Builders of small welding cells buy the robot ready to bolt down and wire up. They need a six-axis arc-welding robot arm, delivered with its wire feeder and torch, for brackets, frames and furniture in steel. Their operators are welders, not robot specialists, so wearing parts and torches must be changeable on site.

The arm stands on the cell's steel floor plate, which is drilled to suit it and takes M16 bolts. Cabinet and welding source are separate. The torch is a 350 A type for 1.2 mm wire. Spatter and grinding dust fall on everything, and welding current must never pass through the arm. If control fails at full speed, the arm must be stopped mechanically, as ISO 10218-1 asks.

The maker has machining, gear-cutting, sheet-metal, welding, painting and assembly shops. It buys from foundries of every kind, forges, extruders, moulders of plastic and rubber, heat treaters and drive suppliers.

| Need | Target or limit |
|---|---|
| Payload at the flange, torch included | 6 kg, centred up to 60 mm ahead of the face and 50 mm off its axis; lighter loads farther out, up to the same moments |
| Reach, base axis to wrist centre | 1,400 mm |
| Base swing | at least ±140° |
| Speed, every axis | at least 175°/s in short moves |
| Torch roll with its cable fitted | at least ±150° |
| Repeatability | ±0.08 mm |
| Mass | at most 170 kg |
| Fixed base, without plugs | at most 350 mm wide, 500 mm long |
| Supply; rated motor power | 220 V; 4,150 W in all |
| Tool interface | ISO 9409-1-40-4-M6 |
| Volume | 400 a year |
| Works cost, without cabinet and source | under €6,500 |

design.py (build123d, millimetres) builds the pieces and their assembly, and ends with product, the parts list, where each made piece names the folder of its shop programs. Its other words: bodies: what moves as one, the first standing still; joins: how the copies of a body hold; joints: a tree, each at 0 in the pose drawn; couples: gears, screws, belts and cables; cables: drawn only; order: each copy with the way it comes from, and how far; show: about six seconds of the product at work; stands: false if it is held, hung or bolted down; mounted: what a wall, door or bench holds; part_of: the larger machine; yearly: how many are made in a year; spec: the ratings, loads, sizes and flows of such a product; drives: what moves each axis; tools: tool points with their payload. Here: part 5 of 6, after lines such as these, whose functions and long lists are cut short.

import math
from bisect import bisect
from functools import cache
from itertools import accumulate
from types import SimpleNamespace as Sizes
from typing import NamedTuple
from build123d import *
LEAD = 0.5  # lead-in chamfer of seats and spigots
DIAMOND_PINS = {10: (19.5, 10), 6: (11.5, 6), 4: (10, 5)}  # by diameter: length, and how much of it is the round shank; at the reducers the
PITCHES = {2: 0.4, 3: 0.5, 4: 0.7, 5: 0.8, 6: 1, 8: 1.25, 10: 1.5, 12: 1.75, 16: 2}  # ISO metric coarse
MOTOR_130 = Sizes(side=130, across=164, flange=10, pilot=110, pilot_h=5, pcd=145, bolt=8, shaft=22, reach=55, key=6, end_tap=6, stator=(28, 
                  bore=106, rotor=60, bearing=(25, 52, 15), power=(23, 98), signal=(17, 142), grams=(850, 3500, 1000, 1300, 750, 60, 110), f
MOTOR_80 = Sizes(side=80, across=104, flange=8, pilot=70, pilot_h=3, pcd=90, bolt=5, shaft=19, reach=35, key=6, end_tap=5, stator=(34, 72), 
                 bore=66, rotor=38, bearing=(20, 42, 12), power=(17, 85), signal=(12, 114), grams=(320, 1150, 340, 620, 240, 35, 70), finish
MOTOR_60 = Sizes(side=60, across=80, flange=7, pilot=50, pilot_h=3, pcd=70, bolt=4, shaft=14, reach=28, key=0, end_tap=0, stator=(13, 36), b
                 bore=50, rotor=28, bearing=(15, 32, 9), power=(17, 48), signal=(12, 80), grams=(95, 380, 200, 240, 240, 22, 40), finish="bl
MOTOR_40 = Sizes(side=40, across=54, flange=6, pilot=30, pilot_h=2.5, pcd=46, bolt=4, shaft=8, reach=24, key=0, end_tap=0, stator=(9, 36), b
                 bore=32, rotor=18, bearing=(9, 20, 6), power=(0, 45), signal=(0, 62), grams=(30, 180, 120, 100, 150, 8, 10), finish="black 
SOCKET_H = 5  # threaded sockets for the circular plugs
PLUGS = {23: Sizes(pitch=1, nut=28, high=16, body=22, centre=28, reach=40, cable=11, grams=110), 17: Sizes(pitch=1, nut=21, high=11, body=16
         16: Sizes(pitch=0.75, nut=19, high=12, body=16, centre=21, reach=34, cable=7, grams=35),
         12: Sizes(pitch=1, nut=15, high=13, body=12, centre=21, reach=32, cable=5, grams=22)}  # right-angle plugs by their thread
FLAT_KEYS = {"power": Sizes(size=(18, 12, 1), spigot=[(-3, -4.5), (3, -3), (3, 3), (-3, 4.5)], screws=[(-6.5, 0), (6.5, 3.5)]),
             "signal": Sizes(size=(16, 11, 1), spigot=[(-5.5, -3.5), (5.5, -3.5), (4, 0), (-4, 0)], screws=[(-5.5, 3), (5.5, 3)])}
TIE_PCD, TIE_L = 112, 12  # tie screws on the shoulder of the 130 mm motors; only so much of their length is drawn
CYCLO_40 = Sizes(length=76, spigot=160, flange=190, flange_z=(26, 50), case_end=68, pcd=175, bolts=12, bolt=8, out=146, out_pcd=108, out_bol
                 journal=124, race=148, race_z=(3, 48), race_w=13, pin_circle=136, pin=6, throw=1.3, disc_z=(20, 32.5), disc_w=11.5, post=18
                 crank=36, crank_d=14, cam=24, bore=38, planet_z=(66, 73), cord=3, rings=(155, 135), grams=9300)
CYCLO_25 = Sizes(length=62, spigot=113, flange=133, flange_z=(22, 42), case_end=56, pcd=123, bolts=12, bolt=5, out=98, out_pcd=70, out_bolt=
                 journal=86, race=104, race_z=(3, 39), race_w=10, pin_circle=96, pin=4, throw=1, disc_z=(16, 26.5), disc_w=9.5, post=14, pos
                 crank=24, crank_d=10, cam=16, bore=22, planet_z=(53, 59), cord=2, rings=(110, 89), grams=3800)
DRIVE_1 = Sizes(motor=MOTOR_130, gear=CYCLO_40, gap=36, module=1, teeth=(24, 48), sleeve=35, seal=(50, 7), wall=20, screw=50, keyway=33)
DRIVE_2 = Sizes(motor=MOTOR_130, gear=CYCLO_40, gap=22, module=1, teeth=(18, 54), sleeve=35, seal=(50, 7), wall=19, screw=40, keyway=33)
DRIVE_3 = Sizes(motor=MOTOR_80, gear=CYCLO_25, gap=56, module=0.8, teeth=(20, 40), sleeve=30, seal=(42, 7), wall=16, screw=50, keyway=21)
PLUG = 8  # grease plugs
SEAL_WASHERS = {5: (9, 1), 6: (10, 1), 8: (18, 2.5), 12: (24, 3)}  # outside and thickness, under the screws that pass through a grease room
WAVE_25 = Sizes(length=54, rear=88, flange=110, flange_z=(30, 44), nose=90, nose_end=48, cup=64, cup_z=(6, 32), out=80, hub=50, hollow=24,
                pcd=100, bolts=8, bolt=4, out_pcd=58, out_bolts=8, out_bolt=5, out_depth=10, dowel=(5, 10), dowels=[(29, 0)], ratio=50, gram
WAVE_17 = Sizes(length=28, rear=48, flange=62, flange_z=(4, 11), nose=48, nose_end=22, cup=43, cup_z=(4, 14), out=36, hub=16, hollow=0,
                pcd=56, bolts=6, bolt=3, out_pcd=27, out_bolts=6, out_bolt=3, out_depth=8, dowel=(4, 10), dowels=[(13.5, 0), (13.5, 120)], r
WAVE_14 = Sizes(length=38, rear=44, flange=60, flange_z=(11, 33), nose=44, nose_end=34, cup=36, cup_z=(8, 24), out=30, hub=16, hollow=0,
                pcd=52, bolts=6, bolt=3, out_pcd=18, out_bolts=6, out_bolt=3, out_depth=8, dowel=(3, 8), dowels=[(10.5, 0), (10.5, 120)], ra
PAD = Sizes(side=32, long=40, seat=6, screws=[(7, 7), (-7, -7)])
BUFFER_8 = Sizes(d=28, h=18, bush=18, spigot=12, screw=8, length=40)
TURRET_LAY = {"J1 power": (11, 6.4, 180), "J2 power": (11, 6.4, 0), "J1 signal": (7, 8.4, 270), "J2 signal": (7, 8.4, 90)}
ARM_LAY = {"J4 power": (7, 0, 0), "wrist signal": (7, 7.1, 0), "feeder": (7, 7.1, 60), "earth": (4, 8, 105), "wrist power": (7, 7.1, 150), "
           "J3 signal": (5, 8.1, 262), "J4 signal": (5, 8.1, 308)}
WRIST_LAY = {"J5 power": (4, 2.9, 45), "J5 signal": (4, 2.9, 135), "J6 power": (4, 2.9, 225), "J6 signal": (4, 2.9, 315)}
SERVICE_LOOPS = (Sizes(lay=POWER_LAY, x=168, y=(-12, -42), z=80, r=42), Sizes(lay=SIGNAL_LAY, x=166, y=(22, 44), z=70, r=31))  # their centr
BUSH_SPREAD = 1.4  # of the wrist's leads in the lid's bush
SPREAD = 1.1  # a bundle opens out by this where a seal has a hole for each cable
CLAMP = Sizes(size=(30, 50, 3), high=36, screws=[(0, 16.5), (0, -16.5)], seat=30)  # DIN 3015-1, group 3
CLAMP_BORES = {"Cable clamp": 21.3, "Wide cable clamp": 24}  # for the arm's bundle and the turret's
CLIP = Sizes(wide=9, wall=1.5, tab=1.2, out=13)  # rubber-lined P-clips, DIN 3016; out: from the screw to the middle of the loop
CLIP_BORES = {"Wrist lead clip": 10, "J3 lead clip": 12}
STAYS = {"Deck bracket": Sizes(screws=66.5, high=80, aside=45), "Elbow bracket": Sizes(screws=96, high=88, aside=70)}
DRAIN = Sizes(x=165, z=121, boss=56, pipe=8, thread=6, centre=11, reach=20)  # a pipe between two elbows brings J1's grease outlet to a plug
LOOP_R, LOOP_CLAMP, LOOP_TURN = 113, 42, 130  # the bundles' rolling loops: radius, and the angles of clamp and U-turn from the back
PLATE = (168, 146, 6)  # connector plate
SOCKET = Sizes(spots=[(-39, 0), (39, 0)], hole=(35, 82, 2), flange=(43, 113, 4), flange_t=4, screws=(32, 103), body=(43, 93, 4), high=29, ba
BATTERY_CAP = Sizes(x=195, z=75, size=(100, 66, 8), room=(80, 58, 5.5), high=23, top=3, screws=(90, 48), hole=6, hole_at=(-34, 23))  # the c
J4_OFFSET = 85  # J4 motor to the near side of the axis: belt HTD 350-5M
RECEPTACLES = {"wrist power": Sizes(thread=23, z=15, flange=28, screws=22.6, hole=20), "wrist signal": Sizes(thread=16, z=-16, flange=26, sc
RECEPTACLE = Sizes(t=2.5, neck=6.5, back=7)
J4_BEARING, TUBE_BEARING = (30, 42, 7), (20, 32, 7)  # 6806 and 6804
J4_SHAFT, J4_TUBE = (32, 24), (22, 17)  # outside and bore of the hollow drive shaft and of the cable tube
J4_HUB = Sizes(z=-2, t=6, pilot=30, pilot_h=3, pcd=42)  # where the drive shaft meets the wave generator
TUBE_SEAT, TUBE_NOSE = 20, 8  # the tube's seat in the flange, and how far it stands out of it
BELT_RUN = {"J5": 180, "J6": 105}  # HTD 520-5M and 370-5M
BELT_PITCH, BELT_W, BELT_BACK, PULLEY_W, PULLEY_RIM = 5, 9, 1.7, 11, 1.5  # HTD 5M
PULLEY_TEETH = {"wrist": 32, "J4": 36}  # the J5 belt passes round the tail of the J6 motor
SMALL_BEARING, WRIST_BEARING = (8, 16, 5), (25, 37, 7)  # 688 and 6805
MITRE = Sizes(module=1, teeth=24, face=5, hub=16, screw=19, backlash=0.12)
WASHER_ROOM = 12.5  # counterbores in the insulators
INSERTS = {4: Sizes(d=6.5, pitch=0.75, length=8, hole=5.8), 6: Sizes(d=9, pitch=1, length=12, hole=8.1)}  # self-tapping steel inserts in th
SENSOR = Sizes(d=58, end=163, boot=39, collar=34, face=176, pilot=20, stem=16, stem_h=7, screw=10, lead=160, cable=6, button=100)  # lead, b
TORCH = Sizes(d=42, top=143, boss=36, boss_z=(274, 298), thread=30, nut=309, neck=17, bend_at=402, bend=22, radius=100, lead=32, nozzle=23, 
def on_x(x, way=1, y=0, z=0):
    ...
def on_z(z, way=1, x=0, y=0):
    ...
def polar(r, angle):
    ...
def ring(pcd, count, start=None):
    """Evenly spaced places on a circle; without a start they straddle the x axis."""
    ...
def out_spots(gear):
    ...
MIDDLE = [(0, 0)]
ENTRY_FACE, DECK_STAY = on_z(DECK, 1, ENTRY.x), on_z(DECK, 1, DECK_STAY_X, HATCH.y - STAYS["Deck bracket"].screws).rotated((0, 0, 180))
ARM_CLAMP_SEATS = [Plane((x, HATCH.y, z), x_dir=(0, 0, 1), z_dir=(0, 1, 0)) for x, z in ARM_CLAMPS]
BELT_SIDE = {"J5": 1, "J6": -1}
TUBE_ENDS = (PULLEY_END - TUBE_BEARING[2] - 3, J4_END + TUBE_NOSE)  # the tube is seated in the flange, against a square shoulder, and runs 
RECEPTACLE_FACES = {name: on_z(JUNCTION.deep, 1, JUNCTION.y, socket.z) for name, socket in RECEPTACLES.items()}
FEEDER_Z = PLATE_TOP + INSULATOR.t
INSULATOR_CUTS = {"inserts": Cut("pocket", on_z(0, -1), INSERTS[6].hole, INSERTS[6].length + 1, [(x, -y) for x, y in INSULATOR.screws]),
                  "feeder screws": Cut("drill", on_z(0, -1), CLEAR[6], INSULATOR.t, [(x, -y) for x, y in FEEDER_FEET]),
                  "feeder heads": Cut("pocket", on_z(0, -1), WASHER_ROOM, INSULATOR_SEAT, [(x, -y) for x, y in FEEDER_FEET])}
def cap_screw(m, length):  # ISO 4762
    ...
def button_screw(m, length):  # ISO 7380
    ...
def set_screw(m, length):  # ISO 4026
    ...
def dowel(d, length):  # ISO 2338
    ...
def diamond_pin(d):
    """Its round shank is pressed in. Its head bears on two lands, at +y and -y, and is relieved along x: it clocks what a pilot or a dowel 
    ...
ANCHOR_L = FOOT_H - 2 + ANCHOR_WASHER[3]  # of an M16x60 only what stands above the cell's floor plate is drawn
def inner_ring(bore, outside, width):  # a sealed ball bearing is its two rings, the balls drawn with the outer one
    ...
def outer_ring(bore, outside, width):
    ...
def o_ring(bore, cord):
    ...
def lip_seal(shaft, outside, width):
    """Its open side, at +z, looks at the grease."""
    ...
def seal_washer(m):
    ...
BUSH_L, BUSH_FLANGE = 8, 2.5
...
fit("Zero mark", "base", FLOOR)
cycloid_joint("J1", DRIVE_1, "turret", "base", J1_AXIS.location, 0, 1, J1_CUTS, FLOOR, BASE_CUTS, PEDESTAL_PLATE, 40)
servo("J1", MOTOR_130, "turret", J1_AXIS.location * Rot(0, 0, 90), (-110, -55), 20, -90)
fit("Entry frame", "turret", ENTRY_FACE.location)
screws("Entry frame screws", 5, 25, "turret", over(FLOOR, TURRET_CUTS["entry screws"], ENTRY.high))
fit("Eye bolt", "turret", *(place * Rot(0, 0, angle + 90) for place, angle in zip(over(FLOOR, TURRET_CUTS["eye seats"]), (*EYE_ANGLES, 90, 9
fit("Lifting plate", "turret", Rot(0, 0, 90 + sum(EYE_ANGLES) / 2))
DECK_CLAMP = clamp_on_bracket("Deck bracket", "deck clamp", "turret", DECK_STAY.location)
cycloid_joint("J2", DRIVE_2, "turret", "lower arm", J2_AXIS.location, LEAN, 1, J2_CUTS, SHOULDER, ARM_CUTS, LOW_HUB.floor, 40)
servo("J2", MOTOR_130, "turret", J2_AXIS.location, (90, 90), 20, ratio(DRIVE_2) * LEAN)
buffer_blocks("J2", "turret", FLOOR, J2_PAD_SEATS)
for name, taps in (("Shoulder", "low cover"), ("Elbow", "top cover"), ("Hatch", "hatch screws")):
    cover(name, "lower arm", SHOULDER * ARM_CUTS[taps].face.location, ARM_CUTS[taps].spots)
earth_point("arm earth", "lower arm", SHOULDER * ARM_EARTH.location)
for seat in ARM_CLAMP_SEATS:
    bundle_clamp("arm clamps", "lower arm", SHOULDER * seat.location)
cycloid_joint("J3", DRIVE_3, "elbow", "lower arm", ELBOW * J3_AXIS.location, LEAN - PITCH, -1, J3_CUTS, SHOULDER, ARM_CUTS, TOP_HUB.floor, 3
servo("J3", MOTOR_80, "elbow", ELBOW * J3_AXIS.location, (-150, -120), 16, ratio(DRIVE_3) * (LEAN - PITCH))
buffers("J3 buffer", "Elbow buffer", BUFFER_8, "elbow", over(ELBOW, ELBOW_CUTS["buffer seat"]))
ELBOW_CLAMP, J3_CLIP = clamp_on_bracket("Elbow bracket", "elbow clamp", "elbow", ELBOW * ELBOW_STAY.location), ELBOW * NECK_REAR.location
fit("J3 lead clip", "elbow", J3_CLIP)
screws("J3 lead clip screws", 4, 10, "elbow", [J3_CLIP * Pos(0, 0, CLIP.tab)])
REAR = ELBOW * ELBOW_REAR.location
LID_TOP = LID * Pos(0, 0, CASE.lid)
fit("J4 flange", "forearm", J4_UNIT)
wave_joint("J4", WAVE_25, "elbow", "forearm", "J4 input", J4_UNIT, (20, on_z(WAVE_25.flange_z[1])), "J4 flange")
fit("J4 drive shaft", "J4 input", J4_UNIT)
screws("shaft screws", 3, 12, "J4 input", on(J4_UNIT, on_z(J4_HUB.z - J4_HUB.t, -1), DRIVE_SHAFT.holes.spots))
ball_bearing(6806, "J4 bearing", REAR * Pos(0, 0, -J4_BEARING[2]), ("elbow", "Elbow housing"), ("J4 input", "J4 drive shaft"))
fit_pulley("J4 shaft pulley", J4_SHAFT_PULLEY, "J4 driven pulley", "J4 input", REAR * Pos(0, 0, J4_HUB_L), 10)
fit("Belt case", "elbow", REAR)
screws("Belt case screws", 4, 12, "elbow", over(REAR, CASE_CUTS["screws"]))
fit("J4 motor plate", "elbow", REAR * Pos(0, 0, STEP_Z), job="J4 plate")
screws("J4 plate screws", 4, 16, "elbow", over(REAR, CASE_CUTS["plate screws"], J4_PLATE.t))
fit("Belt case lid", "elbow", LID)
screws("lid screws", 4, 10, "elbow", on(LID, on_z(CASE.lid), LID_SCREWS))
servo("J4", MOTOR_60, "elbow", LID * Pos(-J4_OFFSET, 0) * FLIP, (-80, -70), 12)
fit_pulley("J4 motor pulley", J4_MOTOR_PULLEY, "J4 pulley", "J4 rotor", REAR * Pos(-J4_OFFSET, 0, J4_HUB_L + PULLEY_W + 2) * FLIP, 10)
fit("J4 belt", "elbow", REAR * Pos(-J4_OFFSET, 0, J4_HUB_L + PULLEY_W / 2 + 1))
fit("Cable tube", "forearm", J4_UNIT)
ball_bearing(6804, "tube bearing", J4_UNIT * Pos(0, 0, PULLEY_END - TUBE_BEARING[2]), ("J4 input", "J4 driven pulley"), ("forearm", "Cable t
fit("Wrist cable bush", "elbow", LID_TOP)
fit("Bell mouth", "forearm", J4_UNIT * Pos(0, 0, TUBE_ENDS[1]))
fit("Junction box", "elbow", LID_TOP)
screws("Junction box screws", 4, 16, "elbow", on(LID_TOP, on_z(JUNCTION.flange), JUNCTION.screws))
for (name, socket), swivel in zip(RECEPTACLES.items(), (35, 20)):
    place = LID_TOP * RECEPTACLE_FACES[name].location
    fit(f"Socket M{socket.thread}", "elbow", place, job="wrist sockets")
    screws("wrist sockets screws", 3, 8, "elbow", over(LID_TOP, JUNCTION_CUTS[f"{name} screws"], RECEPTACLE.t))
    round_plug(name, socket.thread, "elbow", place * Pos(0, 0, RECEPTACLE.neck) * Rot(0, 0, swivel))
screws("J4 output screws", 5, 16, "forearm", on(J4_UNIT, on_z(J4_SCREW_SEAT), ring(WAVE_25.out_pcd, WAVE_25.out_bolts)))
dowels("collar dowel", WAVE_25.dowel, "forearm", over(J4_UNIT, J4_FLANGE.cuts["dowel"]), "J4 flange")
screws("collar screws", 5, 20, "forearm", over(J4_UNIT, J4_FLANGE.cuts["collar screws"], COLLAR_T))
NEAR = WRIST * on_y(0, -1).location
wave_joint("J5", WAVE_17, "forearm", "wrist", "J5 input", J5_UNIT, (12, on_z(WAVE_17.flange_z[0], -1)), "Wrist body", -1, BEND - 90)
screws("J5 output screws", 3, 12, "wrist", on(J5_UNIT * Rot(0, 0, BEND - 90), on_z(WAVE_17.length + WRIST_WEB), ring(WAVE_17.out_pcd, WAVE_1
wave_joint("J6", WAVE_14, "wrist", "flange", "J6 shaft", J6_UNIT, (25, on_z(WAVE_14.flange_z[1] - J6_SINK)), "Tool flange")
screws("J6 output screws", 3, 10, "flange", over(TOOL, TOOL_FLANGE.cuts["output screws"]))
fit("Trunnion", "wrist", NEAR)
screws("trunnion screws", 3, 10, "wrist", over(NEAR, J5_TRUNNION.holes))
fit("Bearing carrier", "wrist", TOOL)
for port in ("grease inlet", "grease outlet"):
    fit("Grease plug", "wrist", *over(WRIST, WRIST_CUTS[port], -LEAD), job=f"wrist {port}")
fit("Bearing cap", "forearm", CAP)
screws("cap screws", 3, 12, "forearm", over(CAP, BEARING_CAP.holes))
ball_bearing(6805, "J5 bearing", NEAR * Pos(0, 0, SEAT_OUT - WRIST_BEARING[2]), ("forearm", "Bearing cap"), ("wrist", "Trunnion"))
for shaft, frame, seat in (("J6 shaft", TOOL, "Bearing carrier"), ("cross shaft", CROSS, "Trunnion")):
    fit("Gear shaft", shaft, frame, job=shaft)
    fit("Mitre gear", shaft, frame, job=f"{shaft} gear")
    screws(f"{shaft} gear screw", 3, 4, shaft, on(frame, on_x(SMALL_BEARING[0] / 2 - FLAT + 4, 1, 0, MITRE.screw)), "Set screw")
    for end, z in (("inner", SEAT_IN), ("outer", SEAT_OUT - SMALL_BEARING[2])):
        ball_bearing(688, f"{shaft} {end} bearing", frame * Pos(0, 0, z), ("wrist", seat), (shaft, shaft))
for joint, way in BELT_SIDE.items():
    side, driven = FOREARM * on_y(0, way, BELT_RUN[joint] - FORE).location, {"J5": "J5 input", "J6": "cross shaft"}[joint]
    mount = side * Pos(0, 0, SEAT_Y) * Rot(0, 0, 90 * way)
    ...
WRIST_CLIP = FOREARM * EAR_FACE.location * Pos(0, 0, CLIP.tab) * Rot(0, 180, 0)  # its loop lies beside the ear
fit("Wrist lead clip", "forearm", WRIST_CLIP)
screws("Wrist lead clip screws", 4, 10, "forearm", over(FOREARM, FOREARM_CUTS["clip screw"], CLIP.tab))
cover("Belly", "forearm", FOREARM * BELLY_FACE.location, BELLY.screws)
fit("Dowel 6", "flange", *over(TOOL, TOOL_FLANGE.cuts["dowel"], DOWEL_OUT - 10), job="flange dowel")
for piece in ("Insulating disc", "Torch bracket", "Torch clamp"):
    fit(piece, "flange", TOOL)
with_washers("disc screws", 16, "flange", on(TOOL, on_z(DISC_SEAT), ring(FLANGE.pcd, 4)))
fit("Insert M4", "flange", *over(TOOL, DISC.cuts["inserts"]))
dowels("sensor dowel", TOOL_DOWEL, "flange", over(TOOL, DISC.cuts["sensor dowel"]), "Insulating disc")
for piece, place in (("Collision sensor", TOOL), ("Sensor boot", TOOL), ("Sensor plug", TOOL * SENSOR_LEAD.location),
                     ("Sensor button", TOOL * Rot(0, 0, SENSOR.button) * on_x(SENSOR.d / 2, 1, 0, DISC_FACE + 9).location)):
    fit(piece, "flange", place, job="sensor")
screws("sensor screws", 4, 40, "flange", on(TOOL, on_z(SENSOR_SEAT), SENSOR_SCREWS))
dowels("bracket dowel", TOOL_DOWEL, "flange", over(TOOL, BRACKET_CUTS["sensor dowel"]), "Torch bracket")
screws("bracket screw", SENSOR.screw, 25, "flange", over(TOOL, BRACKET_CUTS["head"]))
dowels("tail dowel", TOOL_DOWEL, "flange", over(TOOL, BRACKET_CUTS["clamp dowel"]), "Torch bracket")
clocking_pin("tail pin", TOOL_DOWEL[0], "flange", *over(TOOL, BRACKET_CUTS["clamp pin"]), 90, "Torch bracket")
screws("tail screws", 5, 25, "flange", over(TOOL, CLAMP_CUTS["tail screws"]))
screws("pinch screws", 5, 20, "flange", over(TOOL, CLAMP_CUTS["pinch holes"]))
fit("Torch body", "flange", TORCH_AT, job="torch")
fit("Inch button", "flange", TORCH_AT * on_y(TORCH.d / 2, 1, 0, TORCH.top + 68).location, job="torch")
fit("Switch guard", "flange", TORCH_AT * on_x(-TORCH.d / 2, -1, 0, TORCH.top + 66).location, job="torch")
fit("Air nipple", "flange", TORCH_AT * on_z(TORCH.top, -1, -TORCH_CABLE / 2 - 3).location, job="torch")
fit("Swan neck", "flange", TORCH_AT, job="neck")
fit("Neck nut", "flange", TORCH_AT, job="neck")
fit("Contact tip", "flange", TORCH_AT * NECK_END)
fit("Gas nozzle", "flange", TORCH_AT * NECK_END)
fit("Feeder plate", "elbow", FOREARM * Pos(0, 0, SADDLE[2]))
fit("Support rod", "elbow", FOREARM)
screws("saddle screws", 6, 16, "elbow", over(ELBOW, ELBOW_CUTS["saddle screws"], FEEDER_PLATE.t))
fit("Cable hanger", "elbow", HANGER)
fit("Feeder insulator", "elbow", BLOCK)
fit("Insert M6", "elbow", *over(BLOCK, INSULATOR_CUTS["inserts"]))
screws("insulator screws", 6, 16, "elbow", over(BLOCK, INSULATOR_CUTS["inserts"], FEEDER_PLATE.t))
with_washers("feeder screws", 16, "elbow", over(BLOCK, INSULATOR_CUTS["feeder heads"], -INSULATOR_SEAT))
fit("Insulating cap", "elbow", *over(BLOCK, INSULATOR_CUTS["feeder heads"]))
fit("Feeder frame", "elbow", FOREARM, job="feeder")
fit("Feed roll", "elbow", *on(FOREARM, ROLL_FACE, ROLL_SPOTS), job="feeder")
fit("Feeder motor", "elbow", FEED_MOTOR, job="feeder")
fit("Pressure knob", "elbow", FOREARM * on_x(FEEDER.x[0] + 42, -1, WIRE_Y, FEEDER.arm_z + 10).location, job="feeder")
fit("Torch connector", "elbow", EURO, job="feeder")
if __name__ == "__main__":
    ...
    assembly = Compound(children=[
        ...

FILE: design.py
        *each("Reducer 160 outer ring", main_ring(CYCLO_40, True)),  # Reducer 160 outer ring
        *each("Reducer 160 inner ring", main_ring(CYCLO_40, False)),  # Reducer 160 inner ring
        *each("J1 crank", crank(DRIVE_1)),  # J1 crank
        *each("Reducer 160 disc", cycloid_disc(CYCLO_40)),  # Reducer 160 disc
        *each("O-ring 155x3", o_ring(155, 3)),  # O-ring 155x3
        *each("O-ring 135x3", o_ring(135, 3)),  # O-ring 135x3
        *each("Lip seal 35", lip_seal(DRIVE_1.sleeve, *DRIVE_1.seal)),  # Lip seal 35
        *each("Diamond pin 10", diamond_pin(10)),  # Diamond pin 10
        *each("Diamond pin 6", diamond_pin(6)),  # Diamond pin 6
        *each("Diamond pin 4", diamond_pin(4)),  # Diamond pin 4
        *each("Seal washer M6", seal_washer(6)),  # Seal washer M6
        *each("Seal washer M12", seal_washer(12)),  # Seal washer M12
        *each("Grease plug", set_screw(PLUG, PLUG)),  # Grease plug
        *each("Motor 130 front", motor_front(MOTOR_130)),  # Motor 130 front
        *each("Motor 130 stator", motor_stator(MOTOR_130)),  # Motor 130 stator
        *each("Motor 130 housing", motor_rear(MOTOR_130)),  # Motor 130 housing
        *each("Motor 130 brake", motor_brake(MOTOR_130)),  # Motor 130 brake
        *each("Motor 130 encoder", motor_encoder(MOTOR_130)),  # Motor 130 encoder
        *each("Motor 130 bearing", motor_bearing(MOTOR_130)),  # Motor 130 bearing
        *each("Motor 130 tie screw", cap_screw(5, TIE_L)),  # Motor 130 tie screw
        *each("Motor 130 rotor", motor_rotor(MOTOR_130)),  # Motor 130 rotor
        *each("Plug M23", plug(23)),  # Plug M23
        *each("Plug M17", plug(17)),  # Plug M17
        *each("Entry frame", entry_frame()),  # Entry frame
        *each("Eye bolt", eye_bolt()),  # Eye bolt
        *each("Lifting plate", lifting_plate()),  # Lifting plate
        *each("Cable clamp", cable_clamp(CLAMP_BORES["Cable clamp"])),  # Cable clamp
        *each("Wide cable clamp", cable_clamp(CLAMP_BORES["Wide cable clamp"])),  # Wide cable clamp
        *each("J2 crank", crank(DRIVE_2)),  # J2 crank
        *each("J3 lead clip", p_clip(CLIP_BORES["J3 lead clip"])),  # J3 lead clip
        *each("Wrist lead clip", p_clip(CLIP_BORES["Wrist lead clip"])),  # Wrist lead clip
        *each("Reducer 113 case", cycloid_case(CYCLO_25)),  # Reducer 113 case
        *each("Reducer 113 carrier", cycloid_carrier(CYCLO_25)),  # Reducer 113 carrier
        *each("Reducer 113 seal", output_seal(CYCLO_25)),  # Reducer 113 seal
        *each("Reducer 113 outer ring", main_ring(CYCLO_25, True)),  # Reducer 113 outer ring
        *each("Reducer 113 inner ring", main_ring(CYCLO_25, False)),  # Reducer 113 inner ring
        *each("J3 crank", crank(DRIVE_3)),  # J3 crank
        *each("Reducer 113 disc", cycloid_disc(CYCLO_25)),  # Reducer 113 disc
        *each("O-ring 110x2", o_ring(110, 2)),  # O-ring 110x2
        *each("O-ring 89x2", o_ring(89, 2)),  # O-ring 89x2
        *each("Lip seal 30", lip_seal(DRIVE_3.sleeve, *DRIVE_3.seal)),  # Lip seal 30
        *each("Dowel 6", dowel(6, 10)),  # Dowel 6
        *each("Seal washer M5", seal_washer(5)),  # Seal washer M5
        *each("Seal washer M8", seal_washer(8)),  # Seal washer M8
        *each("Motor 80 front", motor_front(MOTOR_80)),  # Motor 80 front
        *each("Motor 80 stator", motor_stator(MOTOR_80)),  # Motor 80 stator
        *each("Motor 80 housing", motor_rear(MOTOR_80)),  # Motor 80 housing
        *each("Motor 80 brake", motor_brake(MOTOR_80)),  # Motor 80 brake
        *each("Motor 80 encoder", motor_encoder(MOTOR_80)),  # Motor 80 encoder
        *each("Motor 80 bearing", motor_bearing(MOTOR_80)),  # Motor 80 bearing
        *each("Motor 80 rotor", motor_rotor(MOTOR_80)),  # Motor 80 rotor
        *each("Plug M12", plug(12)),  # Plug M12
        *each("J4 reducer case", wave_case(WAVE_25)),  # J4 reducer case
        *each("J4 reducer output", wave_output(WAVE_25)),  # J4 reducer output
        *each("J4 reducer generator", wave_generator(WAVE_25)),  # J4 reducer generator
        *each("Bearing 6806 outer ring", outer_ring(*J4_BEARING)),  # Bearing 6806 outer ring
        *each("Bearing 6806 inner ring", inner_ring(*J4_BEARING)),  # Bearing 6806 inner ring
        *each("Bearing 6804 outer ring", outer_ring(*TUBE_BEARING)),  # Bearing 6804 outer ring
        *each("Bearing 6804 inner ring", inner_ring(*TUBE_BEARING)),  # Bearing 6804 inner ring
        *each("Wrist cable bush", cable_bush(J4_TUBE[1], WRIST_LAY, BUSH_SPREAD)),  # Wrist cable bush
        *each("Bell mouth", bell_mouth()),  # Bell mouth
        *each("Socket M23", receptacle(RECEPTACLES["wrist power"])),  # Socket M23
        *each("Socket M16", receptacle(RECEPTACLES["wrist signal"])),  # Socket M16
        *each("Plug M16", plug(16)),  # Plug M16
        *each("Motor 60 front", motor_front(MOTOR_60)),  # Motor 60 front
        *each("Motor 60 stator", motor_stator(MOTOR_60)),  # Motor 60 stator
        *each("Motor 60 housing", motor_rear(MOTOR_60)),  # Motor 60 housing
        *each("Motor 60 brake", motor_brake(MOTOR_60)),  # Motor 60 brake
        *each("Motor 60 encoder", motor_encoder(MOTOR_60)),  # Motor 60 encoder
        *each("Motor 60 bearing", motor_bearing(MOTOR_60)),  # Motor 60 bearing
        *each("Motor 60 rotor", motor_rotor(MOTOR_60)),  # Motor 60 rotor
        *each("J4 belt", belt(PULLEY_TEETH["J4"], J4_OFFSET)),  # J4 belt
        *each("Dowel 5", dowel(*WAVE_25.dowel)),  # Dowel 5
        *each("Dowel 4", dowel(*WAVE_17.dowel)),  # Dowel 4
        *each("Dowel 3", dowel(*WAVE_14.dowel)),  # Dowel 3
        *each("J5 reducer case", wave_case(WAVE_17)),  # J5 reducer case
        *each("J5 reducer output", wave_output(WAVE_17)),  # J5 reducer output
        *each("J5 reducer generator", wave_generator(WAVE_17)),  # J5 reducer generator
        *each("J6 reducer case", wave_case(WAVE_14)),  # J6 reducer case
        *each("J6 reducer output", wave_output(WAVE_14)),  # J6 reducer output
        *each("J6 reducer generator", wave_generator(WAVE_14)),  # J6 reducer generator
        *each("Bearing 6805 outer ring", outer_ring(*WRIST_BEARING)),  # Bearing 6805 outer ring
        *each("Bearing 6805 inner ring", inner_ring(*WRIST_BEARING)),  # Bearing 6805 inner ring
        *each("Mitre gear", mitre_gear()),  # Mitre gear
        *each("Bearing 688 outer ring", outer_ring(*SMALL_BEARING)),  # Bearing 688 outer ring
        *each("Bearing 688 inner ring", inner_ring(*SMALL_BEARING)),  # Bearing 688 inner ring
        *each("Motor 40 front", motor_front(MOTOR_40)),  # Motor 40 front
        *each("Motor 40 stator", motor_stator(MOTOR_40)),  # Motor 40 stator
        *each("Motor 40 housing", motor_rear(MOTOR_40)),  # Motor 40 housing
        *each("Motor 40 brake", motor_brake(MOTOR_40)),  # Motor 40 brake
        *each("Motor 40 encoder", motor_encoder(MOTOR_40)),  # Motor 40 encoder
        *each("Motor 40 bearing", motor_bearing(MOTOR_40)),  # Motor 40 bearing
        *each("Motor 40 rotor", motor_rotor(MOTOR_40)),  # Motor 40 rotor
        *each("Flat power plug", flat_plug("power")),  # Flat power plug
        *each("Flat signal plug", flat_plug("signal")),  # Flat signal plug
        *each("J5 belt", belt(PULLEY_TEETH["wrist"], BELT_RUN["J5"])),  # J5 belt
        *each("J6 belt", belt(PULLEY_TEETH["wrist"], BELT_RUN["J6"])),  # J6 belt
        *each("Insert M4", insert(4)),  # Insert M4
        *each("Insert M6", insert(6)),  # Insert M6

        *each("Insulating cap", insulating_cap()),  # Insulating cap
        *each("Collision sensor", sensor_body()),  # Collision sensor
        *each("Sensor boot", sensor_boot()),  # Sensor boot
        *each("Sensor plug", sensor_plug()),  # Sensor plug
        *each("Sensor button", push_button(10)),  # Sensor button
        *each("Torch body", torch_body()),  # Torch body
        *each("Inch button", push_button(14)),  # Inch button
        *each("Air nipple", air_nipple()),  # Air nipple
        *each("Switch guard", torch_guard()),  # Switch guard
        *each("Swan neck", swan_neck()),  # Swan neck
        *each("Neck nut", neck_nut()),  # Neck nut
        *each("Contact tip", contact_tip()),  # Contact tip
        *each("Gas nozzle", gas_nozzle()),  # Gas nozzle
        *each("Cable hanger", cable_hanger()),  # Cable hanger
        *each("Feeder frame", feeder_frame()),  # Feeder frame
        *each("Feed roll", feed_roll()),  # Feed roll
        *each("Feeder motor", feeder_motor()),  # Feeder motor
        *each("Pressure knob", pressure_knob()),  # Pressure knob
        *each("Torch connector", torch_connector()),  # Torch connector
        *each("Button screw M4x8", button_screw(4, 8)),  # Button screw M4x8
        *each("Screw M2x10", cap_screw(2, 10)),  # Screw M2x10
        *each("Screw M3x6", cap_screw(3, 6)),  # Screw M3x6
        *each("Screw M3x8", cap_screw(3, 8)),  # Screw M3x8
        *each("Screw M3x10", cap_screw(3, 10)),  # Screw M3x10
        *each("Screw M3x12", cap_screw(3, 12)),  # Screw M3x12
        *each("Screw M3x25", cap_screw(3, 25)),  # Screw M3x25
        *each("Screw M4x10", cap_screw(4, 10)),  # Screw M4x10
        *each("Screw M4x12", cap_screw(4, 12)),  # Screw M4x12
        *each("Screw M4x16", cap_screw(4, 16)),  # Screw M4x16
        *each("Screw M4x20", cap_screw(4, 20)),  # Screw M4x20
        *each("Screw M4x30", cap_screw(4, 30)),  # Screw M4x30
        *each("Screw M4x40", cap_screw(4, 40)),  # Screw M4x40
        *each("Screw M5x16", cap_screw(5, 16)),  # Screw M5x16
        *each("Screw M5x20", cap_screw(5, 20)),  # Screw M5x20
        *each("Screw M5x25", cap_screw(5, 25)),  # Screw M5x25
        *each("Screw M5x30", cap_screw(5, 30)),  # Screw M5x30
        *each("Screw M5x50", cap_screw(5, 50)),  # Screw M5x50
        *each("Screw M6x8", cap_screw(6, 8)),  # Screw M6x8
        *each("Screw M6x16", cap_screw(6, 16)),  # Screw M6x16
        *each("Screw M6x40", cap_screw(6, 40)),  # Screw M6x40
        *each("Screw M6x50", cap_screw(6, 50)),  # Screw M6x50
        *each("Screw M8x20", cap_screw(8, 20)),  # Screw M8x20
        *each("Screw M8x30", cap_screw(8, 30)),  # Screw M8x30
        *each("Screw M8x40", cap_screw(8, 40)),  # Screw M8x40
        *each("Screw M10x20", cap_screw(10, 20)),  # Screw M10x20
        *each("Screw M10x25", cap_screw(10, 25)),  # Screw M10x25
        *each("Screw M12x40", cap_screw(12, 40)),  # Screw M12x40
        *each("Set screw M3x4", set_screw(3, 4)),  # Set screw M3x4
        *each("Set screw M4x6", set_screw(4, 6)),  # Set screw M4x6
        *each("Set screw M5x10", set_screw(5, 10)),  # Set screw M5x10
    ])


# ================================================================ pieces
def made(material, finish, *names, **words):
    return {name: {"folder": name.lower().replace(" ", "_"), "material": material, "finish": finish, **words} for name in names}


def bought(called, finish, material, grams, **words):
    return {"bought": called, "finish": finish, "material": material, "grams": round(grams, 1), **words}


def threads(face, spots, d, depth, male=False, pitch=None):
    """Threads that run from spots on a face into the metal."""
    return [{"male": male, "d": d, "pitch": pitch or PITCHES[d], "from": point(face.location, x, y, 0), "to": point(face.location, x, y, -depth)} for x, y in spots]


def motor_pieces(motor):
    name, called = f"Motor {motor.side}", f"AC servo motor 220 V {motor.called} with 24 V brake, absolute encoder and thermal protector"
    sockets = [t for kind in ("power", "signal") for thread in [getattr(motor, kind)[0]]
               for t in (threads(socket_face(motor, kind).offset(SOCKET_H), MIDDLE, thread, SOCKET_H, True, 1) if thread else threads(flat_socket(motor, kind), FLAT_KEYS[kind].screws, 2, 5))]
    shaft = {"threads": threads(on_z(motor.reach), MIDDLE, motor.end_tap, 2.7 * motor.end_tap)} if motor.key else {}
    parts = (("front", "black paint", "aluminium", {}), ("stator", motor.finish, "steel", {}), ("housing", "black paint", "aluminium", {"threads": sockets}), ("rotor", "steel", "steel", shaft),
             ("brake", "zinc steel", "steel", {}), ("encoder", "green plastic", "plastic", {}), ("bearing", "steel", "steel", {}))
    ties = {f"{name} tie screw": bought(called, "steel", "steel", 4)} if motor is MOTOR_130 else {}
    return {**{f"{name} {part}": bought(called, finish, material, grams, **words) for (part, finish, material, words), grams in zip(parts, motor.grams)}, **ties}


def cycloid_pieces(gear, cranks, outside):
    name, called = f"Reducer {gear.spigot}", f"two-stage cycloidal reducer, {gear.flange} mm, with main bearings"
    holes = {"threads": threads(on_z(gear.length), out_spots(gear), gear.out_bolt, gear.out_depth)}
    return {**{f"{name} {part}": bought(called, finish, material, share * gear.grams, **words) for part, finish, material, share, words in (
        ("case", outside, "steel", 0.32, {}), ("carrier", "steel", "steel", 0.39, holes), ("disc", "steel", "hardened steel", 0.07, {}), ("seal", "black rubber", "rubber NBR", 0.002, {}),
        ("outer ring", "steel", "hardened steel", 0.027, {}), ("inner ring", "steel", "hardened steel", 0.025, {}))},
            **{f"{joint} crank": bought(called, "steel", "hardened steel", 0.022 * gear.grams) for joint in cranks},
            **{f"O-ring {bore}x{gear.cord}": {"bought": f"ORING {bore}x{gear.cord}"} for bore in gear.rings}}


def buffer_pieces(name, sizes, grams):
    called = f"polyurethane buffer {sizes.d} x {sizes.h} on a full-height steel bush with spigot"
    return {name: bought(called, "#e8481c rubber", "TPU", grams[0]), f"{name} bush": bought(called, "zinc steel", "steel", grams[1])}


def wave_pieces(joint, unit, size, finish):
    called = f"strain wave reducer unit size {size}, {unit.ratio}:1, with crossed-roller bearing"
    hub = {"threads": threads(on_z(J4_HUB.z, -1), ring(J4_HUB.pcd, 4), 3, 7)} if unit.hollow else {}
    return {f"{joint} reducer case": bought(called, finish, "steel", unit.grams[0]),
            f"{joint} reducer output": bought(called, "steel", "hardened steel", unit.grams[1], threads=threads(on_z(unit.length), ring(unit.out_pcd, unit.out_bolts), unit.out_bolt, unit.out_depth)),
            f"{joint} reducer generator": bought(called, "steel", "hardened steel", unit.grams[2], **hub)}


ORANGE, STANDARDS = "#f8400c paint", {"Screw": "ISO4762", "Button screw": "ISO7380", "Set screw": "ISO4026"}
SENSOR_UNIT, TORCH_UNIT, NECK_UNIT = "torch collision sensor with 24 V break contact", "robot MIG torch 350 A, air-cooled, with its cable", "swan neck 22 degrees with captive nut"
FEEDER_UNIT = "four-roll wire feeder, 24 V 80 W, with gas valve and Euro torch connector"
PIECES = {
    **made("cast iron", ORANGE, "Base"), **made("ductile iron", ORANGE, "Turret"),
    **made("aluminium A356", ORANGE, "Lower arm", "Elbow housing", "Forearm", "Wrist body", "Belt cover"),  # the four links are heat treated to T6
    **made("aluminium 5052-H32", ORANGE, "Shoulder cover", "Elbow cover", "Hatch cover", "Belly cover"),
    **made("aluminium 6061-T6", ORANGE, "J4 flange"),
    **made("aluminium 6061-T6", "black paint", "Belt case", "Junction box", "Battery cap"), **made("aluminium 5052-H32", "black paint", "Belt case lid"),
    **made("aluminium 6061-T6", "aluminium", "Wrist pulley", "J4 motor pulley", "J4 shaft pulley", "Bearing cap", "Bearing carrier", "Torch bracket", "Torch clamp"),
    **made("case-hardening steel 16MnCr5", "steel", "J1 pinion", "J2 pinion", "J3 pinion"),
    **made("steel C45", "blackened steel", "J4 drive shaft", "Trunnion"),
    **made("alloy steel 42CrMo4", "blackened steel", "Tool flange", "Gear shaft", "Stop block"),
    **made("mild steel S235", "blackened steel", "Cable tube", "Motor plate"),
    **made("mild steel S235", "black paint", "Connector plate", "J4 motor plate", "Feeder plate", "Support rod", *STAYS),
    **made("rubber NBR", "black rubber", "Connector gasket", "Battery gasket", "Shoulder gasket", "Elbow gasket", "Hatch gasket", "Belly gasket", "Belt cover gasket"),
    **made("phenolic laminate", "black plastic", "Insulating disc"), **made("phenolic laminate", "#e09a18 plastic", "Feeder insulator"),
    **made("FR4", "green plastic", "Battery board"),
    **{name: words for motor in (MOTOR_130, MOTOR_80, MOTOR_60, MOTOR_40) for name, words in motor_pieces(motor).items()},
    **cycloid_pieces(CYCLO_40, ("J1", "J2"), "blackened steel"), **cycloid_pieces(CYCLO_25, ("J3",), ORANGE),
    **wave_pieces("J4", WAVE_25, 25, "blackened steel"), **wave_pieces("J5", WAVE_17, 17, "blackened steel"), **wave_pieces("J6", WAVE_14, 14, ORANGE),
    **{copy.piece: {"bought": f"{STANDARDS[kind]} {copy.piece.split()[-1]}", "finish": "steel" if kind == "Button screw" or copy.piece in ("Screw M4x20", "Screw M8x20") else "blackened steel"}
       for copy in COPIES if (kind := copy.piece.rpartition(" ")[0]) in STANDARDS},
    **{f"Dowel {d}": {"bought": f"ISO2338 {d}x{length}"} for d, length in ((6, 10), WAVE_25.dowel, WAVE_17.dowel, WAVE_14.dowel)},
    **{f"Diamond pin {d}": bought(f"diamond locating pin {d}x{length}, hardened and ground, shank s6, head g6", "steel", "hardened steel", 0.005 * d ** 2 * length) for d, (length, _) in DIAMOND_PINS.items()},
    **{f"Bearing {name} {part} ring": bought(f"sealed ball bearing {name}-2RS {size[0]}x{size[1]}x{size[2]}", "steel", "hardened steel", share * grams)
       for name, size, grams in ((688, SMALL_BEARING, 4), (6804, TUBE_BEARING, 18), (6805, WRIST_BEARING, 22), (6806, J4_BEARING, 26)) for part, share in (("inner", 0.35), ("outer", 0.65))},
    **{f"Lip seal {d.sleeve}": bought(f"radial lip seal {d.sleeve}x{d.seal[0]}x{d.seal[1]} NBR", "black rubber", "rubber NBR", 10) for d in (DRIVE_1, DRIVE_3)},
    **{f"Plug M{thread}": bought(f"keyed right-angle circular plug M{thread}x{p.pitch}", "black plastic", "zinc", p.grams, threads=threads(on_z(LEAD, -1), MIDDLE, thread, SOCKET_H - LEAD, pitch=p.pitch))
       for thread, p in PLUGS.items()},
    **{f"Socket M{m}": bought(f"keyed flange socket M{m}x{PLUGS[m].pitch}, {poles}", "zinc steel", "zinc", grams, threads=threads(on_z(RECEPTACLE.neck + SOCKET_H), MIDDLE, m, SOCKET_H, True, PLUGS[m].pitch))
       for m, poles, grams in ((23, "300 V, 11 x 8 A and earth", 40), (16, "60 V, 12 x 3 A and screen", 22))},
    **{f"{joint} belt": bought(f"toothed belt HTD {2 * run + BELT_PITCH * PULLEY_TEETH[kind]}-5M-{BELT_W}", "black rubber", "rubber", 15)
       for joint, run, kind in (("J4", J4_OFFSET, "J4"), ("J5", BELT_RUN["J5"], "wrist"), ("J6", BELT_RUN["J6"], "wrist"))},
    "Anchor bolt": bought("socket head anchor screw M16x60, drawn down to the floor", "blackened steel", "steel", 130, hosted=True, threads=threads(on_z(0), MIDDLE, 16, ANCHOR_L, True)),
    "Mitre gear": bought("hardened mitre gear module 1, 24 teeth, bore 8", "steel", "hardened steel", 22, threads=threads(on_x(MITRE.hub / 2, 1, 0, MITRE.screw), MIDDLE, 3, 4)),
    "Anchor washer": {"bought": "ISO7089 M16", "finish": "blackened steel"}, "Washer M6": {"bought": "ISO7089 M6"},
    "Buffer": bought(f"polyurethane buffer block {PAD.side} x {PAD.side} x {PAD.long}, 95 Shore A, with two counterbored steel sleeves for M4", "#e8481c rubber", "TPU", 45),
    **buffer_pieces("Elbow buffer", BUFFER_8, (8, 40)),
    "Grease plug": bought("socket plug M8x8 with pre-applied thread sealant", "zinc steel", "steel", 2, threads=threads(on_z(0), MIDDLE, PLUG, PLUG, True)),
    **{f"Seal washer M{m}": bought(f"{'hardened ' * (m >= 8)}bonded sealing washer {m + 0.7}x{d}x{t}", "zinc steel", "steel", 0.006 * t * (d ** 2 - (m + 0.7) ** 2)) for m, (d, t) in SEAL_WASHERS.items()},
    **{f"Insert M{m}": bought(f"self-tapping threaded insert M{m}, {size.d} x {size.length}", "zinc steel", "steel", 0.004 * size.length * (size.d ** 2 - m ** 2),
                              threads=[*threads(on_z(0), MIDDLE, size.d, size.length, True, -size.pitch), *threads(on_z(0), MIDDLE, m, size.length)]) for m, size in INSERTS.items()},
    "Insulating cap": bought(f"insulating plug for a {WASHER_ROOM} mm counterbore", "black plastic", "LDPE", 0.5),
    "V-ring": bought("V-ring seal VL-300 NBR for lands of 285 to 310 mm", "black rubber", "rubber NBR", 30),
    "Entry frame": bought("split cable entry frame IP54 with two slit multi-hole inserts", "black plastic", "PA6", 60),
    "Battery lead bush": bought(f"slit cable bush for a {BATTERY_CAP.hole} mm hole", "black rubber", "rubber NBR", 0.5),
    "Bell mouth": bought(f"push-on insulating end bush for {TUBE_SEAT} mm conduit", "white plastic", "PA6", 3),
    "Drain elbow": bought(f"swivelling push-in elbow M{PLUG} for {DRAIN.pipe} mm pipe, with thread sealant", "brass", "brass", 20, threads=threads(on_z(0), MIDDLE, PLUG, DRAIN.thread, True)),
    "Zero mark": bought("self-adhesive index plate with one engraved tick", "aluminium", "aluminium", 0.7),
    "Lifting plate": bought("self-adhesive warning plate, lift only folded, with the pose engraved", "#f4c010 paint", "aluminium", 6),
    "Wrist cable bush": bought(f"slit four-hole cable bush for a {J4_TUBE[1]} mm hole", "black rubber", "rubber NBR", 2),
    "Flat power plug": bought("one-way low-profile plug for motor and brake, IP67, 250 V 5 A", "black plastic", "PA6", 4),
    "Flat signal plug": bought("one-way low-profile encoder plug, IP67, 30 V 1 A", "grey plastic", "PA6", 3),
    "Earth lug": bought("crimp ring terminal M6 for 4 mm2", "tin", "copper", 2), "Toothed washer": bought("toothed lock washer DIN 6797 A M6", "zinc steel", "steel", 0.3),
    "Eye bolt": bought("eye bolt DIN 580 M8", "zinc steel", "steel", 55, threads=threads(on_z(0), MIDDLE, 8, 13, True)),
    **{piece: bought(f"split clamp DIN 3015-1 for a {bore} mm bundle", "black plastic", "PP", 30) for piece, bore in CLAMP_BORES.items()},
    **{piece: bought(f"lined P-clip DIN 3016, {bore} x {CLIP.wide}", "zinc steel", "steel", 5) for piece, bore in CLIP_BORES.items()},
    "Cable hanger": bought("hose hanger clip for 18 mm tube", "black plastic", "PA6", 16),
    "Motor connector": bought("keyed heavy-duty connector size 16B for motors, brakes and feeder, 500 V: 6 x 40 A, 20 x 16 A, 8 x 10 A and earth", "zinc steel", "aluminium", 290),
    "Encoder connector": bought("keyed heavy-duty connector size 16B for encoders, 250 V: 40 x 10 A and screen", "zinc steel", "aluminium", 240),
    "Collision sensor": bought(SENSOR_UNIT, "aluminium", "aluminium", 520, threads=threads(SENSOR_TIP, MIDDLE, SENSOR.screw, 2 * SENSOR.screw)),
    "Sensor boot": bought(SENSOR_UNIT, "black rubber", "rubber", 8), "Sensor plug": bought(SENSOR_UNIT, "black plastic", "PA6", 12), "Sensor button": bought(SENSOR_UNIT, "black plastic", "PA6", 1),
    "Torch body": bought(TORCH_UNIT, "#e6e6ea paint", "aluminium", 700, threads=threads(on_z(NECK_COLLAR[0]), MIDDLE, TORCH.thread, NECK_COLLAR[0] - TORCH.boss_z[1], True, 1)),
    "Inch button": bought(TORCH_UNIT, "black plastic", "PA6", 2), "Switch guard": bought(TORCH_UNIT, "black plastic", "PA6", 6), "Air nipple": bought(TORCH_UNIT, "black plastic", "PA6", 4),
    "Swan neck": bought(NECK_UNIT, "brass", "brass", 280, threads=[*threads(Plane(NECK_END).offset(12), MIDDLE, NOZZLE_THREAD, 12, True, 1), *threads(Plane(NECK_END).offset(HOLDER_L), MIDDLE, 6, 9)]),
    "Neck nut": bought(NECK_UNIT, "#3c78d2 plastic", "aluminium", 14, threads=threads(on_z(TORCH.boss_z[1] + 1, -1), MIDDLE, TORCH.thread, NECK_COLLAR[1] - 1 - TORCH.boss_z[1], pitch=1)),
    "Contact tip": bought("contact tip M6 for 1.2 mm wire", "copper", "copper", 9, threads=threads(on_z(HOLDER_L), MIDDLE, 6, 7, True)),
    "Gas nozzle": bought("insulated gas nozzle, 16 mm", "#e0b098 copper", "copper", 70, threads=threads(on_z(0, -1), MIDDLE, NOZZLE_THREAD, 12, pitch=1)),
    "Feeder frame": bought(FEEDER_UNIT, "#b8a890 paint", "aluminium", 1100, threads=threads(on_z(FEEDER_Z, -1), INSULATOR_CUTS["feeder heads"].spots, 6, 8)),
    "Feed roll": bought(FEEDER_UNIT, "steel", "hardened steel", 120), "Feeder motor": bought(FEEDER_UNIT, "zinc steel", "steel", 1900),
    "Pressure knob": bought(FEEDER_UNIT, "black plastic", "PA6", 40), "Torch connector": bought(FEEDER_UNIT, "black plastic", "brass", 260),
}


# ================================================================ order of assembly
def put(*jobs, way=1, travel=30):
    """These come along the z axis of the first of them, from its + or - end."""
    copies = doing(*jobs)
    return {"put": [copy.name for copy in copies], "from": heading(copies[0].place, 0, 0, way), "travel": travel}


def screw_in(*jobs):
    """Each with its washer first, if it has one."""
    return [put(part, travel=int(doing(job)[0].piece.rpartition("x")[2]) + 2) for job in jobs for part in (f"{job}, washer", job) if doing(part)]


def hub_on(joint):
    return [*screw_in(f"{joint} output screws"), put(f"{joint} grease outlets", travel=PLUG + 2)]


def put_from_side(job, frame, lift):
    """Each is brought in toward frame's z axis and goes home along its own, where a straight driver reaches it."""
    steps = []
    for copy in doing(job):
        x, y, _ = (frame.inverse() * copy.place).position
        steps.append({"put": [copy.name], "path": [[round(v * length, 3) for v in way] for way, length in ((heading(copy.place, 0, 0, 1), lift), (heading(frame, x, y, 0), 50))]})
    return steps


def group(name, steps, frame, way, travel):
    return [{"group": name, "steps": steps}, {"put": [f"@{name}"], "from": heading(frame, *way), "travel": travel}]


def place_of(job):
    return doing(job)[0].place


def reducer_in(joint):
    """Seal, reducer with its O-rings, and the case's screws, into the housing."""
    unit = [put(f"{joint} reducer"), put(f"{joint} case ring", way=-1), put(f"{joint} face ring")]
    return [put(f"{joint} seal", way=-1), *group(f"{joint} gearing", unit, place_of(f"{joint} reducer"), (0, 0, 1), 80), *screw_in(f"{joint} case screws"), put(f"{joint} grease inlet", travel=PLUG + 2)]


def motor_in(joint):
    steps = [put(f"{joint} motor"), put(f"{joint} pinion", travel=60), *screw_in(f"{joint} pinion screw")]
    return [*group(f"{joint} drive", steps, place_of(f"{joint} motor"), (0, 0, -1), 130), *screw_in(f"{joint} motor screws")]


def plugs_on(*joints):
    return [step for joint in joints for kind in ("power", "signal") for step in (put(f"{joint} {kind} plug", travel=8), *screw_in(f"{joint} {kind} plug screws"))]


def screwed_on(*jobs):
    """Each on its gasket or toothed washer, if it has one."""
    return [step for job in jobs for step in (*(put(part) for part in (f"{job} gasket", f"{job} washer", job) if doing(part)), *screw_in(f"{job} screws"))]


def pulley_on(job, way):
    return [put(job, way=way, travel=20), *screw_in(f"{job} screw")]


def cartridge(shaft, seat):
    """A gear shaft in its two bearings, with its mitre gear."""
    return [put(seat), put(f"{shaft} outer bearing"), put(f"{shaft} inner bearing", way=-1), put(shaft, travel=45), put(f"{shaft} gear", way=-1), *screw_in(f"{shaft} gear screw")]


def belt_drive_in(joint, way, travel):
    """The motor on its slide, with its pulley; then the belt, in plain view."""
    steps = [put(f"{joint} motor"), put(f"{joint} plate", way=way), *screw_in(f"{joint} motor screws"), *pulley_on(f"{joint} pulley", -way)]
    return [*group(f"{joint} drive", steps, place_of(f"{joint} plate"), (0, 0, 1), travel), {"put": [f"{joint} belt-1"], "in_place": "wound"}, *screw_in(f"{joint} plate screws")]


ALONG = (0, 0, 1)
# The belts are endless: each is laid over its pulleys with the motor slid in, then tensioned and plucked before its cover goes on
# Both harnesses come finished and tested; their cables have no steps of their own
#   The main one goes in through the base's window, plugs first, and is clamped to the floor while the base is open. Its ends go up through the deck's slot as the turret comes down.
#   From there it lies outside, and the frame and the clamps close round it. The wrist's goes from its box through lid and tube, one plug after the other, and is plugged in at the belly.
# Screws are class 12.9, with medium thread locker: M12 outputs 100 N m (45 kN), M8 outputs 35 N m (24 kN), stop block 60 N m, J3 buffer 35 N m, the torch clamp's pinch 3 N m, on laminate M6 4 and M4 1.5 N m.
# J1 to J3 are greased through their inlets until it shows at the outlets, J1's at the plug on the connector box; the mitre gears' room likewise, with 15 cm3, and again every 5,000 hours.
# Last, and after each change of a motor, a belt or a flat cell, every axis is mastered with its pin or blade.
ORDER = [
    put("Base"), *screwed_on("Stop block", "J1 buffer 1", "J1 buffer 2"), put("wall elbow", travel=PLUG), put("drain plug", travel=PLUG + 2), put("Connector plate gasket"),
    *group("connector panel", [put("Connector plate"), *screwed_on("plate earth", "connectors")], PANEL, ALONG, 40), *screw_in("Connector plate screws"),
    *screwed_on("floor clamps", "base earth"), put("Battery lead bush"), *screwed_on("Battery board", "Battery cap"), put("V-ring"), put("J1 dowel"),
    *group("turret", [put("Turret"), *reducer_in("J1"), *reducer_in("J2"), *screwed_on("J2 buffer 1", "J2 buffer 2")], FLOOR, ALONG, 60), *hub_on("J1"), put("outlet elbow", travel=PLUG),
    *put_from_side("Anchor washer", FLOOR, 5), *put_from_side("anchors", FLOOR, 64), {**put("Zero mark"), "from": [-1, 0, 0]},
    *motor_in("J1"), *motor_in("J2"), *screwed_on("Entry frame", "Deck bracket"), put("Eye bolt", travel=15), {**put("Lifting plate"), "from": heading(place_of("Lifting plate"), 0, -1, 0)}, *plugs_on("J1", "J2"),
    *group("lower arm", [put("Lower arm"), put("J2 dowel"), put("J3 dowel"), *screwed_on("Hatch cover")], FLOOR, (0, 1, 0), 60),
    *hub_on("J2"),

    *group("elbow", [
        put("Elbow housing"), put("J4 bearing"), *reducer_in("J3"), *screwed_on("J3 buffer"),
        *group("J4 gearing", [put("J4 reducer"), put("J4 drive shaft", way=-1), *screw_in("shaft screws")], J4_UNIT, ALONG, 230), *screw_in("J4 case screws"),
        *group("J4 driven pulley", [put("J4 driven pulley"), put("tube bearing", way=-1)], REAR, ALONG, 30), *screw_in("J4 driven pulley screw"),
        *group("J4 output", [put("J4 flange"), put("Cable tube", way=-1), put("J4 dowels", way=-1), put("collar dowel"), put("Bell mouth")], J4_UNIT, ALONG, 270), *screw_in("J4 output screws"),
        *screwed_on("Belt case"), *belt_drive_in("J4", -1, 40), put("Belt case lid", travel=20), *screw_in("lid screws"), *screwed_on("Elbow bracket")], FLOOR, (0, -1, 0), 60),
    *hub_on("J3"), *motor_in("J3"),
    *group("forearm", [
        put("Forearm"), *group("wrist body", [put("Wrist body"), put("J5 dowels", way=-1), put("wrist grease inlet"), put("wrist grease outlet")], FOREARM, (-1, 0, 0), 100),
        put("J5 reducer", way=-1), *screw_in("J5 case screws", "J5 output screws"),
        *group("J6 input", cartridge("J6 shaft", "Bearing carrier"), TOOL, ALONG, 60), put("J6 reducer"), *screw_in("J6 case screws"),
        *group("tool flange", [put("Tool flange"), put("J6 dowels", way=-1), put("flange dowel")], TOOL, ALONG, 30), *screw_in("J6 output screws"),
        *group("J6 cross drive", cartridge("cross shaft", "Trunnion"), NEAR, ALONG, 50), *screw_in("trunnion screws"),
        *group("J5 support", [put("Bearing cap"), put("J5 bearing", way=-1)], NEAR, ALONG, 30), *screw_in("cap screws"),
        *(step for joint in BELT_SIDE for step in (*pulley_on(f"{joint} driven pulley", 1), *belt_drive_in(joint, 1, 120)))], J4_UNIT, ALONG, 30),
    *put_from_side("collar screws", J4_UNIT, 22),
    put("Wrist cable bush"), *group("wrist harness", [put("Junction box"), *screwed_on("wrist sockets")], REAR, ALONG, 20), *screw_in("Junction box screws"),
    *plugs_on("J5", "J6"), put("Wrist lead clip", way=-1), *screw_in("Wrist lead clip screws"),
    *screwed_on("J5 cover", "J6 cover", "Belly cover", "Shoulder cover", "Elbow cover"),
    *screwed_on("arm earth", "deck clamp", "arm clamps", "elbow clamp", "J3 lead clip"), *plugs_on("J3", "J4", "wrist"),
    *group("disc", [put("Insulating disc"), put("Insert M4", travel=10), put("sensor dowel")], TOOL, ALONG, 30), *screw_in("disc screws"), *screwed_on("sensor"),
    *group("bracket", [put("Torch bracket"), put("bracket dowel"), put("tail dowel"), put("tail pin")], TOOL, ALONG, 30), *screw_in("bracket screw"),
    {**put("Torch clamp"), "from": heading(TOOL, 0, 1, 0)}, *screw_in("tail screws"),
    put("torch", way=-1, travel=40), *screw_in("pinch screws"), put("neck"), put("Contact tip"), put("Gas nozzle", travel=60),
    *group("feeder mount", [put("Feeder plate"), put("Support rod"), put("Cable hanger"),
                            *group("wire feeder", [put("Feeder insulator"), put("Insert M6", travel=14), put("feeder"), *screw_in("feeder screws"), put("Insulating cap")], FOREARM, ALONG, 30),
                            *screw_in("insulator screws")], FOREARM, ALONG, 30),
    *screw_in("saddle screws"),
]


# ================================================================ cables
def via(body, frame, at, way):
    return [body, point(frame, *at), heading(frame, *way)]


def mouth(body, frame, way=1):
    """A cable leaves a plug along its z (way 1), or runs into it (-1)."""
    return via(body, frame, (0, 0, 0), (0, 0, way))


def cable(d, *through, finish="black rubber"):
    return {"d": d, "finish": finish, "through": list(through)}


def station(body, frame, at, way, across, spread=1.0):
    """Where a bundle passes along way. Its lay is measured from across."""
    way, across = Vector(way).normalized(), Vector(across)
    return body, frame * Plane(at, x_dir=across - way * across.dot(way), z_dir=way).location, spread


def bundled(lay, name, stations):
    _, r, angle = lay[name]
    return [via(body, place, (*polar(spread * r, angle), 0), ALONG) for body, place, spread in stations]


def clamped(body, place, across=(0, -1, 0), way=1):
    return [station(body, place, (end * CLAMP.size[0] / 2, 0, CLAMP.high / 2), (way, 0, 0), across) for end in (-way, way)]


def clipped(body, place, piece, across):
    return [station(body, place, (0, CLIP.out, CLIP_BORES[piece] / 2 + CLIP.wall + 0.2), (1, 0, 0), across)]


def service_loop(loop, steps=8, turn=362):
    """One turn in the connector box, from the connector's side to the floor clamps'."""
    (first, last), stations = loop.y, []
    for k in range(steps + 1):
        x, z = polar(1, -90 - turn * k / steps)
        at = (loop.x + loop.r * x, last + (first - last) * k / steps, loop.z + loop.r * z)
        stations.append(station("base", FLOOR, at, (z, (first - last) / (2 * math.pi * loop.r), -x), (x, 0, z)))
    return stations


def j1_loop(side):
    """Through a clamp on the floor, in a rolling loop round the pedestal, and up through the deck."""
    def lap(body, angle, z, way, climb=0):
        return station(body, Rot(0, 0, side * angle), (LOOP_R, 0, z), (0, side * way, climb), (side, 0, 0))
    return [*clamped("base", FLOOR_CLAMPS[side]),
            lap("base", 90, 26, 1), lap("base", LOOP_TURN, 26, 1), lap("base", LOOP_TURN + 28, 82, 0, 1), lap("turret", LOOP_TURN, 138, -1), lap("turret", 88, 138, -1), lap("turret", 46, 140, -1, 0.1),
            *(station("turret", (ENTRY_FACE.location * entry_face(side).location), (0, 0, z), ALONG, (1, 0, 0), SPREAD) for z in (-68, 0))]


OUTWARD = (0, 1, 0)
TURRET_RUN = j1_loop(-1)
# The loops over J2 and J3 swing freely beside the lower arm, each between a clamp on either link. They are 440 and 400 mm long, for spans of up to 420 and 375,
# and bend to radii of 64 and 48 mm at the ends of their ranges.
TO_SHOULDER = [*j1_loop(1), station("turret", ENTRY_FACE.location * entry_face(1).location, (0, 0, 8), ALONG, (1, 0, 0), SPREAD),
               station("turret", FLOOR, (118, 33, 326), (0.1, 1, 1), (1, 0, 0)), station("turret", FLOOR, (121, 95, 342), (0, 1, 0), (1, 0, 0)), station("turret", FLOOR, (100, 156, 342), (-1, 1, 0), (1, 1, 0)),
               *clamped("turret", DECK_CLAMP, ALONG), station("lower arm", SHOULDER, (4, 172, -2), (-0.75, 0, 0.65), OUTWARD), *clamped("lower arm", SHOULDER * ARM_CLAMP_SEATS[0].location, ALONG)]
TO_ELBOW = [*TO_SHOULDER, *clamped("lower arm", SHOULDER * ARM_CLAMP_SEATS[1].location, ALONG), station("elbow", ELBOW, (57, 164, -3), (0.4, -0.15, 1), OUTWARD),
            *clamped("elbow", ELBOW_CLAMP, OUTWARD, -1), station("elbow", ELBOW, (57, 131, 266), (0, -0.85, 0.5), (0.15, 0.5, 0.85)), station("elbow", ELBOW, (57, 95, 266), (0, -0.85, -0.5), (0.25, -0.5, 0.85))]
J3_LAY = {"J3 power": (7, 2.5, 0), "J3 signal": (5, 3.5, 180)}
TO_WRIST = [*(station("elbow", LID_TOP, (0, 0, z), (0, 0, -1), (1, 0, 0), BUSH_SPREAD) for z in (BUSH_FLANGE, -BUSH_L)),
            station("forearm", J4_UNIT, (0, 0, TUBE_ENDS[1]), ALONG, (1, 0, 0)), station("forearm", FOREARM, (-335, -15, 20), (-1, 0.05, -0.1), OUTWARD),
            station("forearm", FOREARM, (-428, 12, -27), (-1, 0.1, -0.3), OUTWARD), *clipped("forearm", WRIST_CLIP, "Wrist lead clip", (0, -1, 0))]
OUTLETS = {name: (k, spot) for k, names in enumerate((
    ("J1 power", "J3 power", "base earth", "wrist power", "J4 power", "J2 power", "plate earth", None, "earth", "feeder"),
    ("J2 signal", None, None, "J1 signal", None, "J3 signal", "battery", "wrist signal", None, "J4 signal"))) for name, spot in zip(names, grid(2, 5, (16, 13), -4)) if name}  # on the backs of the two connectors


def outlet(name):
    k, spot = OUTLETS[name]
    return mouth("base", PANEL * Pos(*SOCKET.spots[k], PLATE[2] - SOCKET.back) * Pos(*spot), -1)


def from_connector(name):
    loop = SERVICE_LOOPS[OUTLETS[name][0]]
    return [outlet(name), *bundled(loop.lay, name, service_loop(loop))]


def harness(name, lay, stations, *rest, first=(), end=None, **words):
    """One cable, from its connector along its bundle, and on by itself to its plug."""
    return cable(lay[name][0], *from_connector(name), *first, *bundled(lay, name, stations), *rest, mouth(*(end or PLUG_AT[name]), -1), **words)


def to_turret(name, *rest, crossing=()):
    """The signal cables cross the arm's power cables on their way to the floor clamp."""
    return harness(name, TURRET_LAY, TURRET_RUN, *(via("turret", FLOOR, *place) for place in rest), first=[via("base", FLOOR, *place) for place in crossing])


def to_elbow(name, *rest, **words):
    return harness(name, ARM_LAY, TO_ELBOW, *(via("elbow", ELBOW, *place) for place in rest), **words)


def to_j3(name, before, *rest):
    return harness(name, ARM_LAY, TO_ELBOW, *(via("elbow", ELBOW, *place) for place in before), *bundled(J3_LAY, name, clipped("elbow", J3_CLIP, "J3 lead clip", OUTWARD)),
                   *(via("elbow", ELBOW, *place) for place in rest))


def to_wrist(name, *rest):
    """The four twist from the lid's bush to the clip under the J5 motor. Power leads are orange, signal leads grey."""
    kind, (d, r, angle) = name.split()[1], WRIST_LAY[name]
    socket = LID_TOP * RECEPTACLE_FACES[f"wrist {kind}"].location * Pos(polar(r, angle)[0] - 2, 0, -RECEPTACLE.back)
    return cable(d, mouth("elbow", socket, -1), *bundled(WRIST_LAY, name, TO_WRIST), *(via("forearm", FOREARM, *place) for place in rest), mouth(*PLUG_AT[name], -1),
                 finish="#e8741c rubber" if kind == "power" else "#8c9094 rubber")
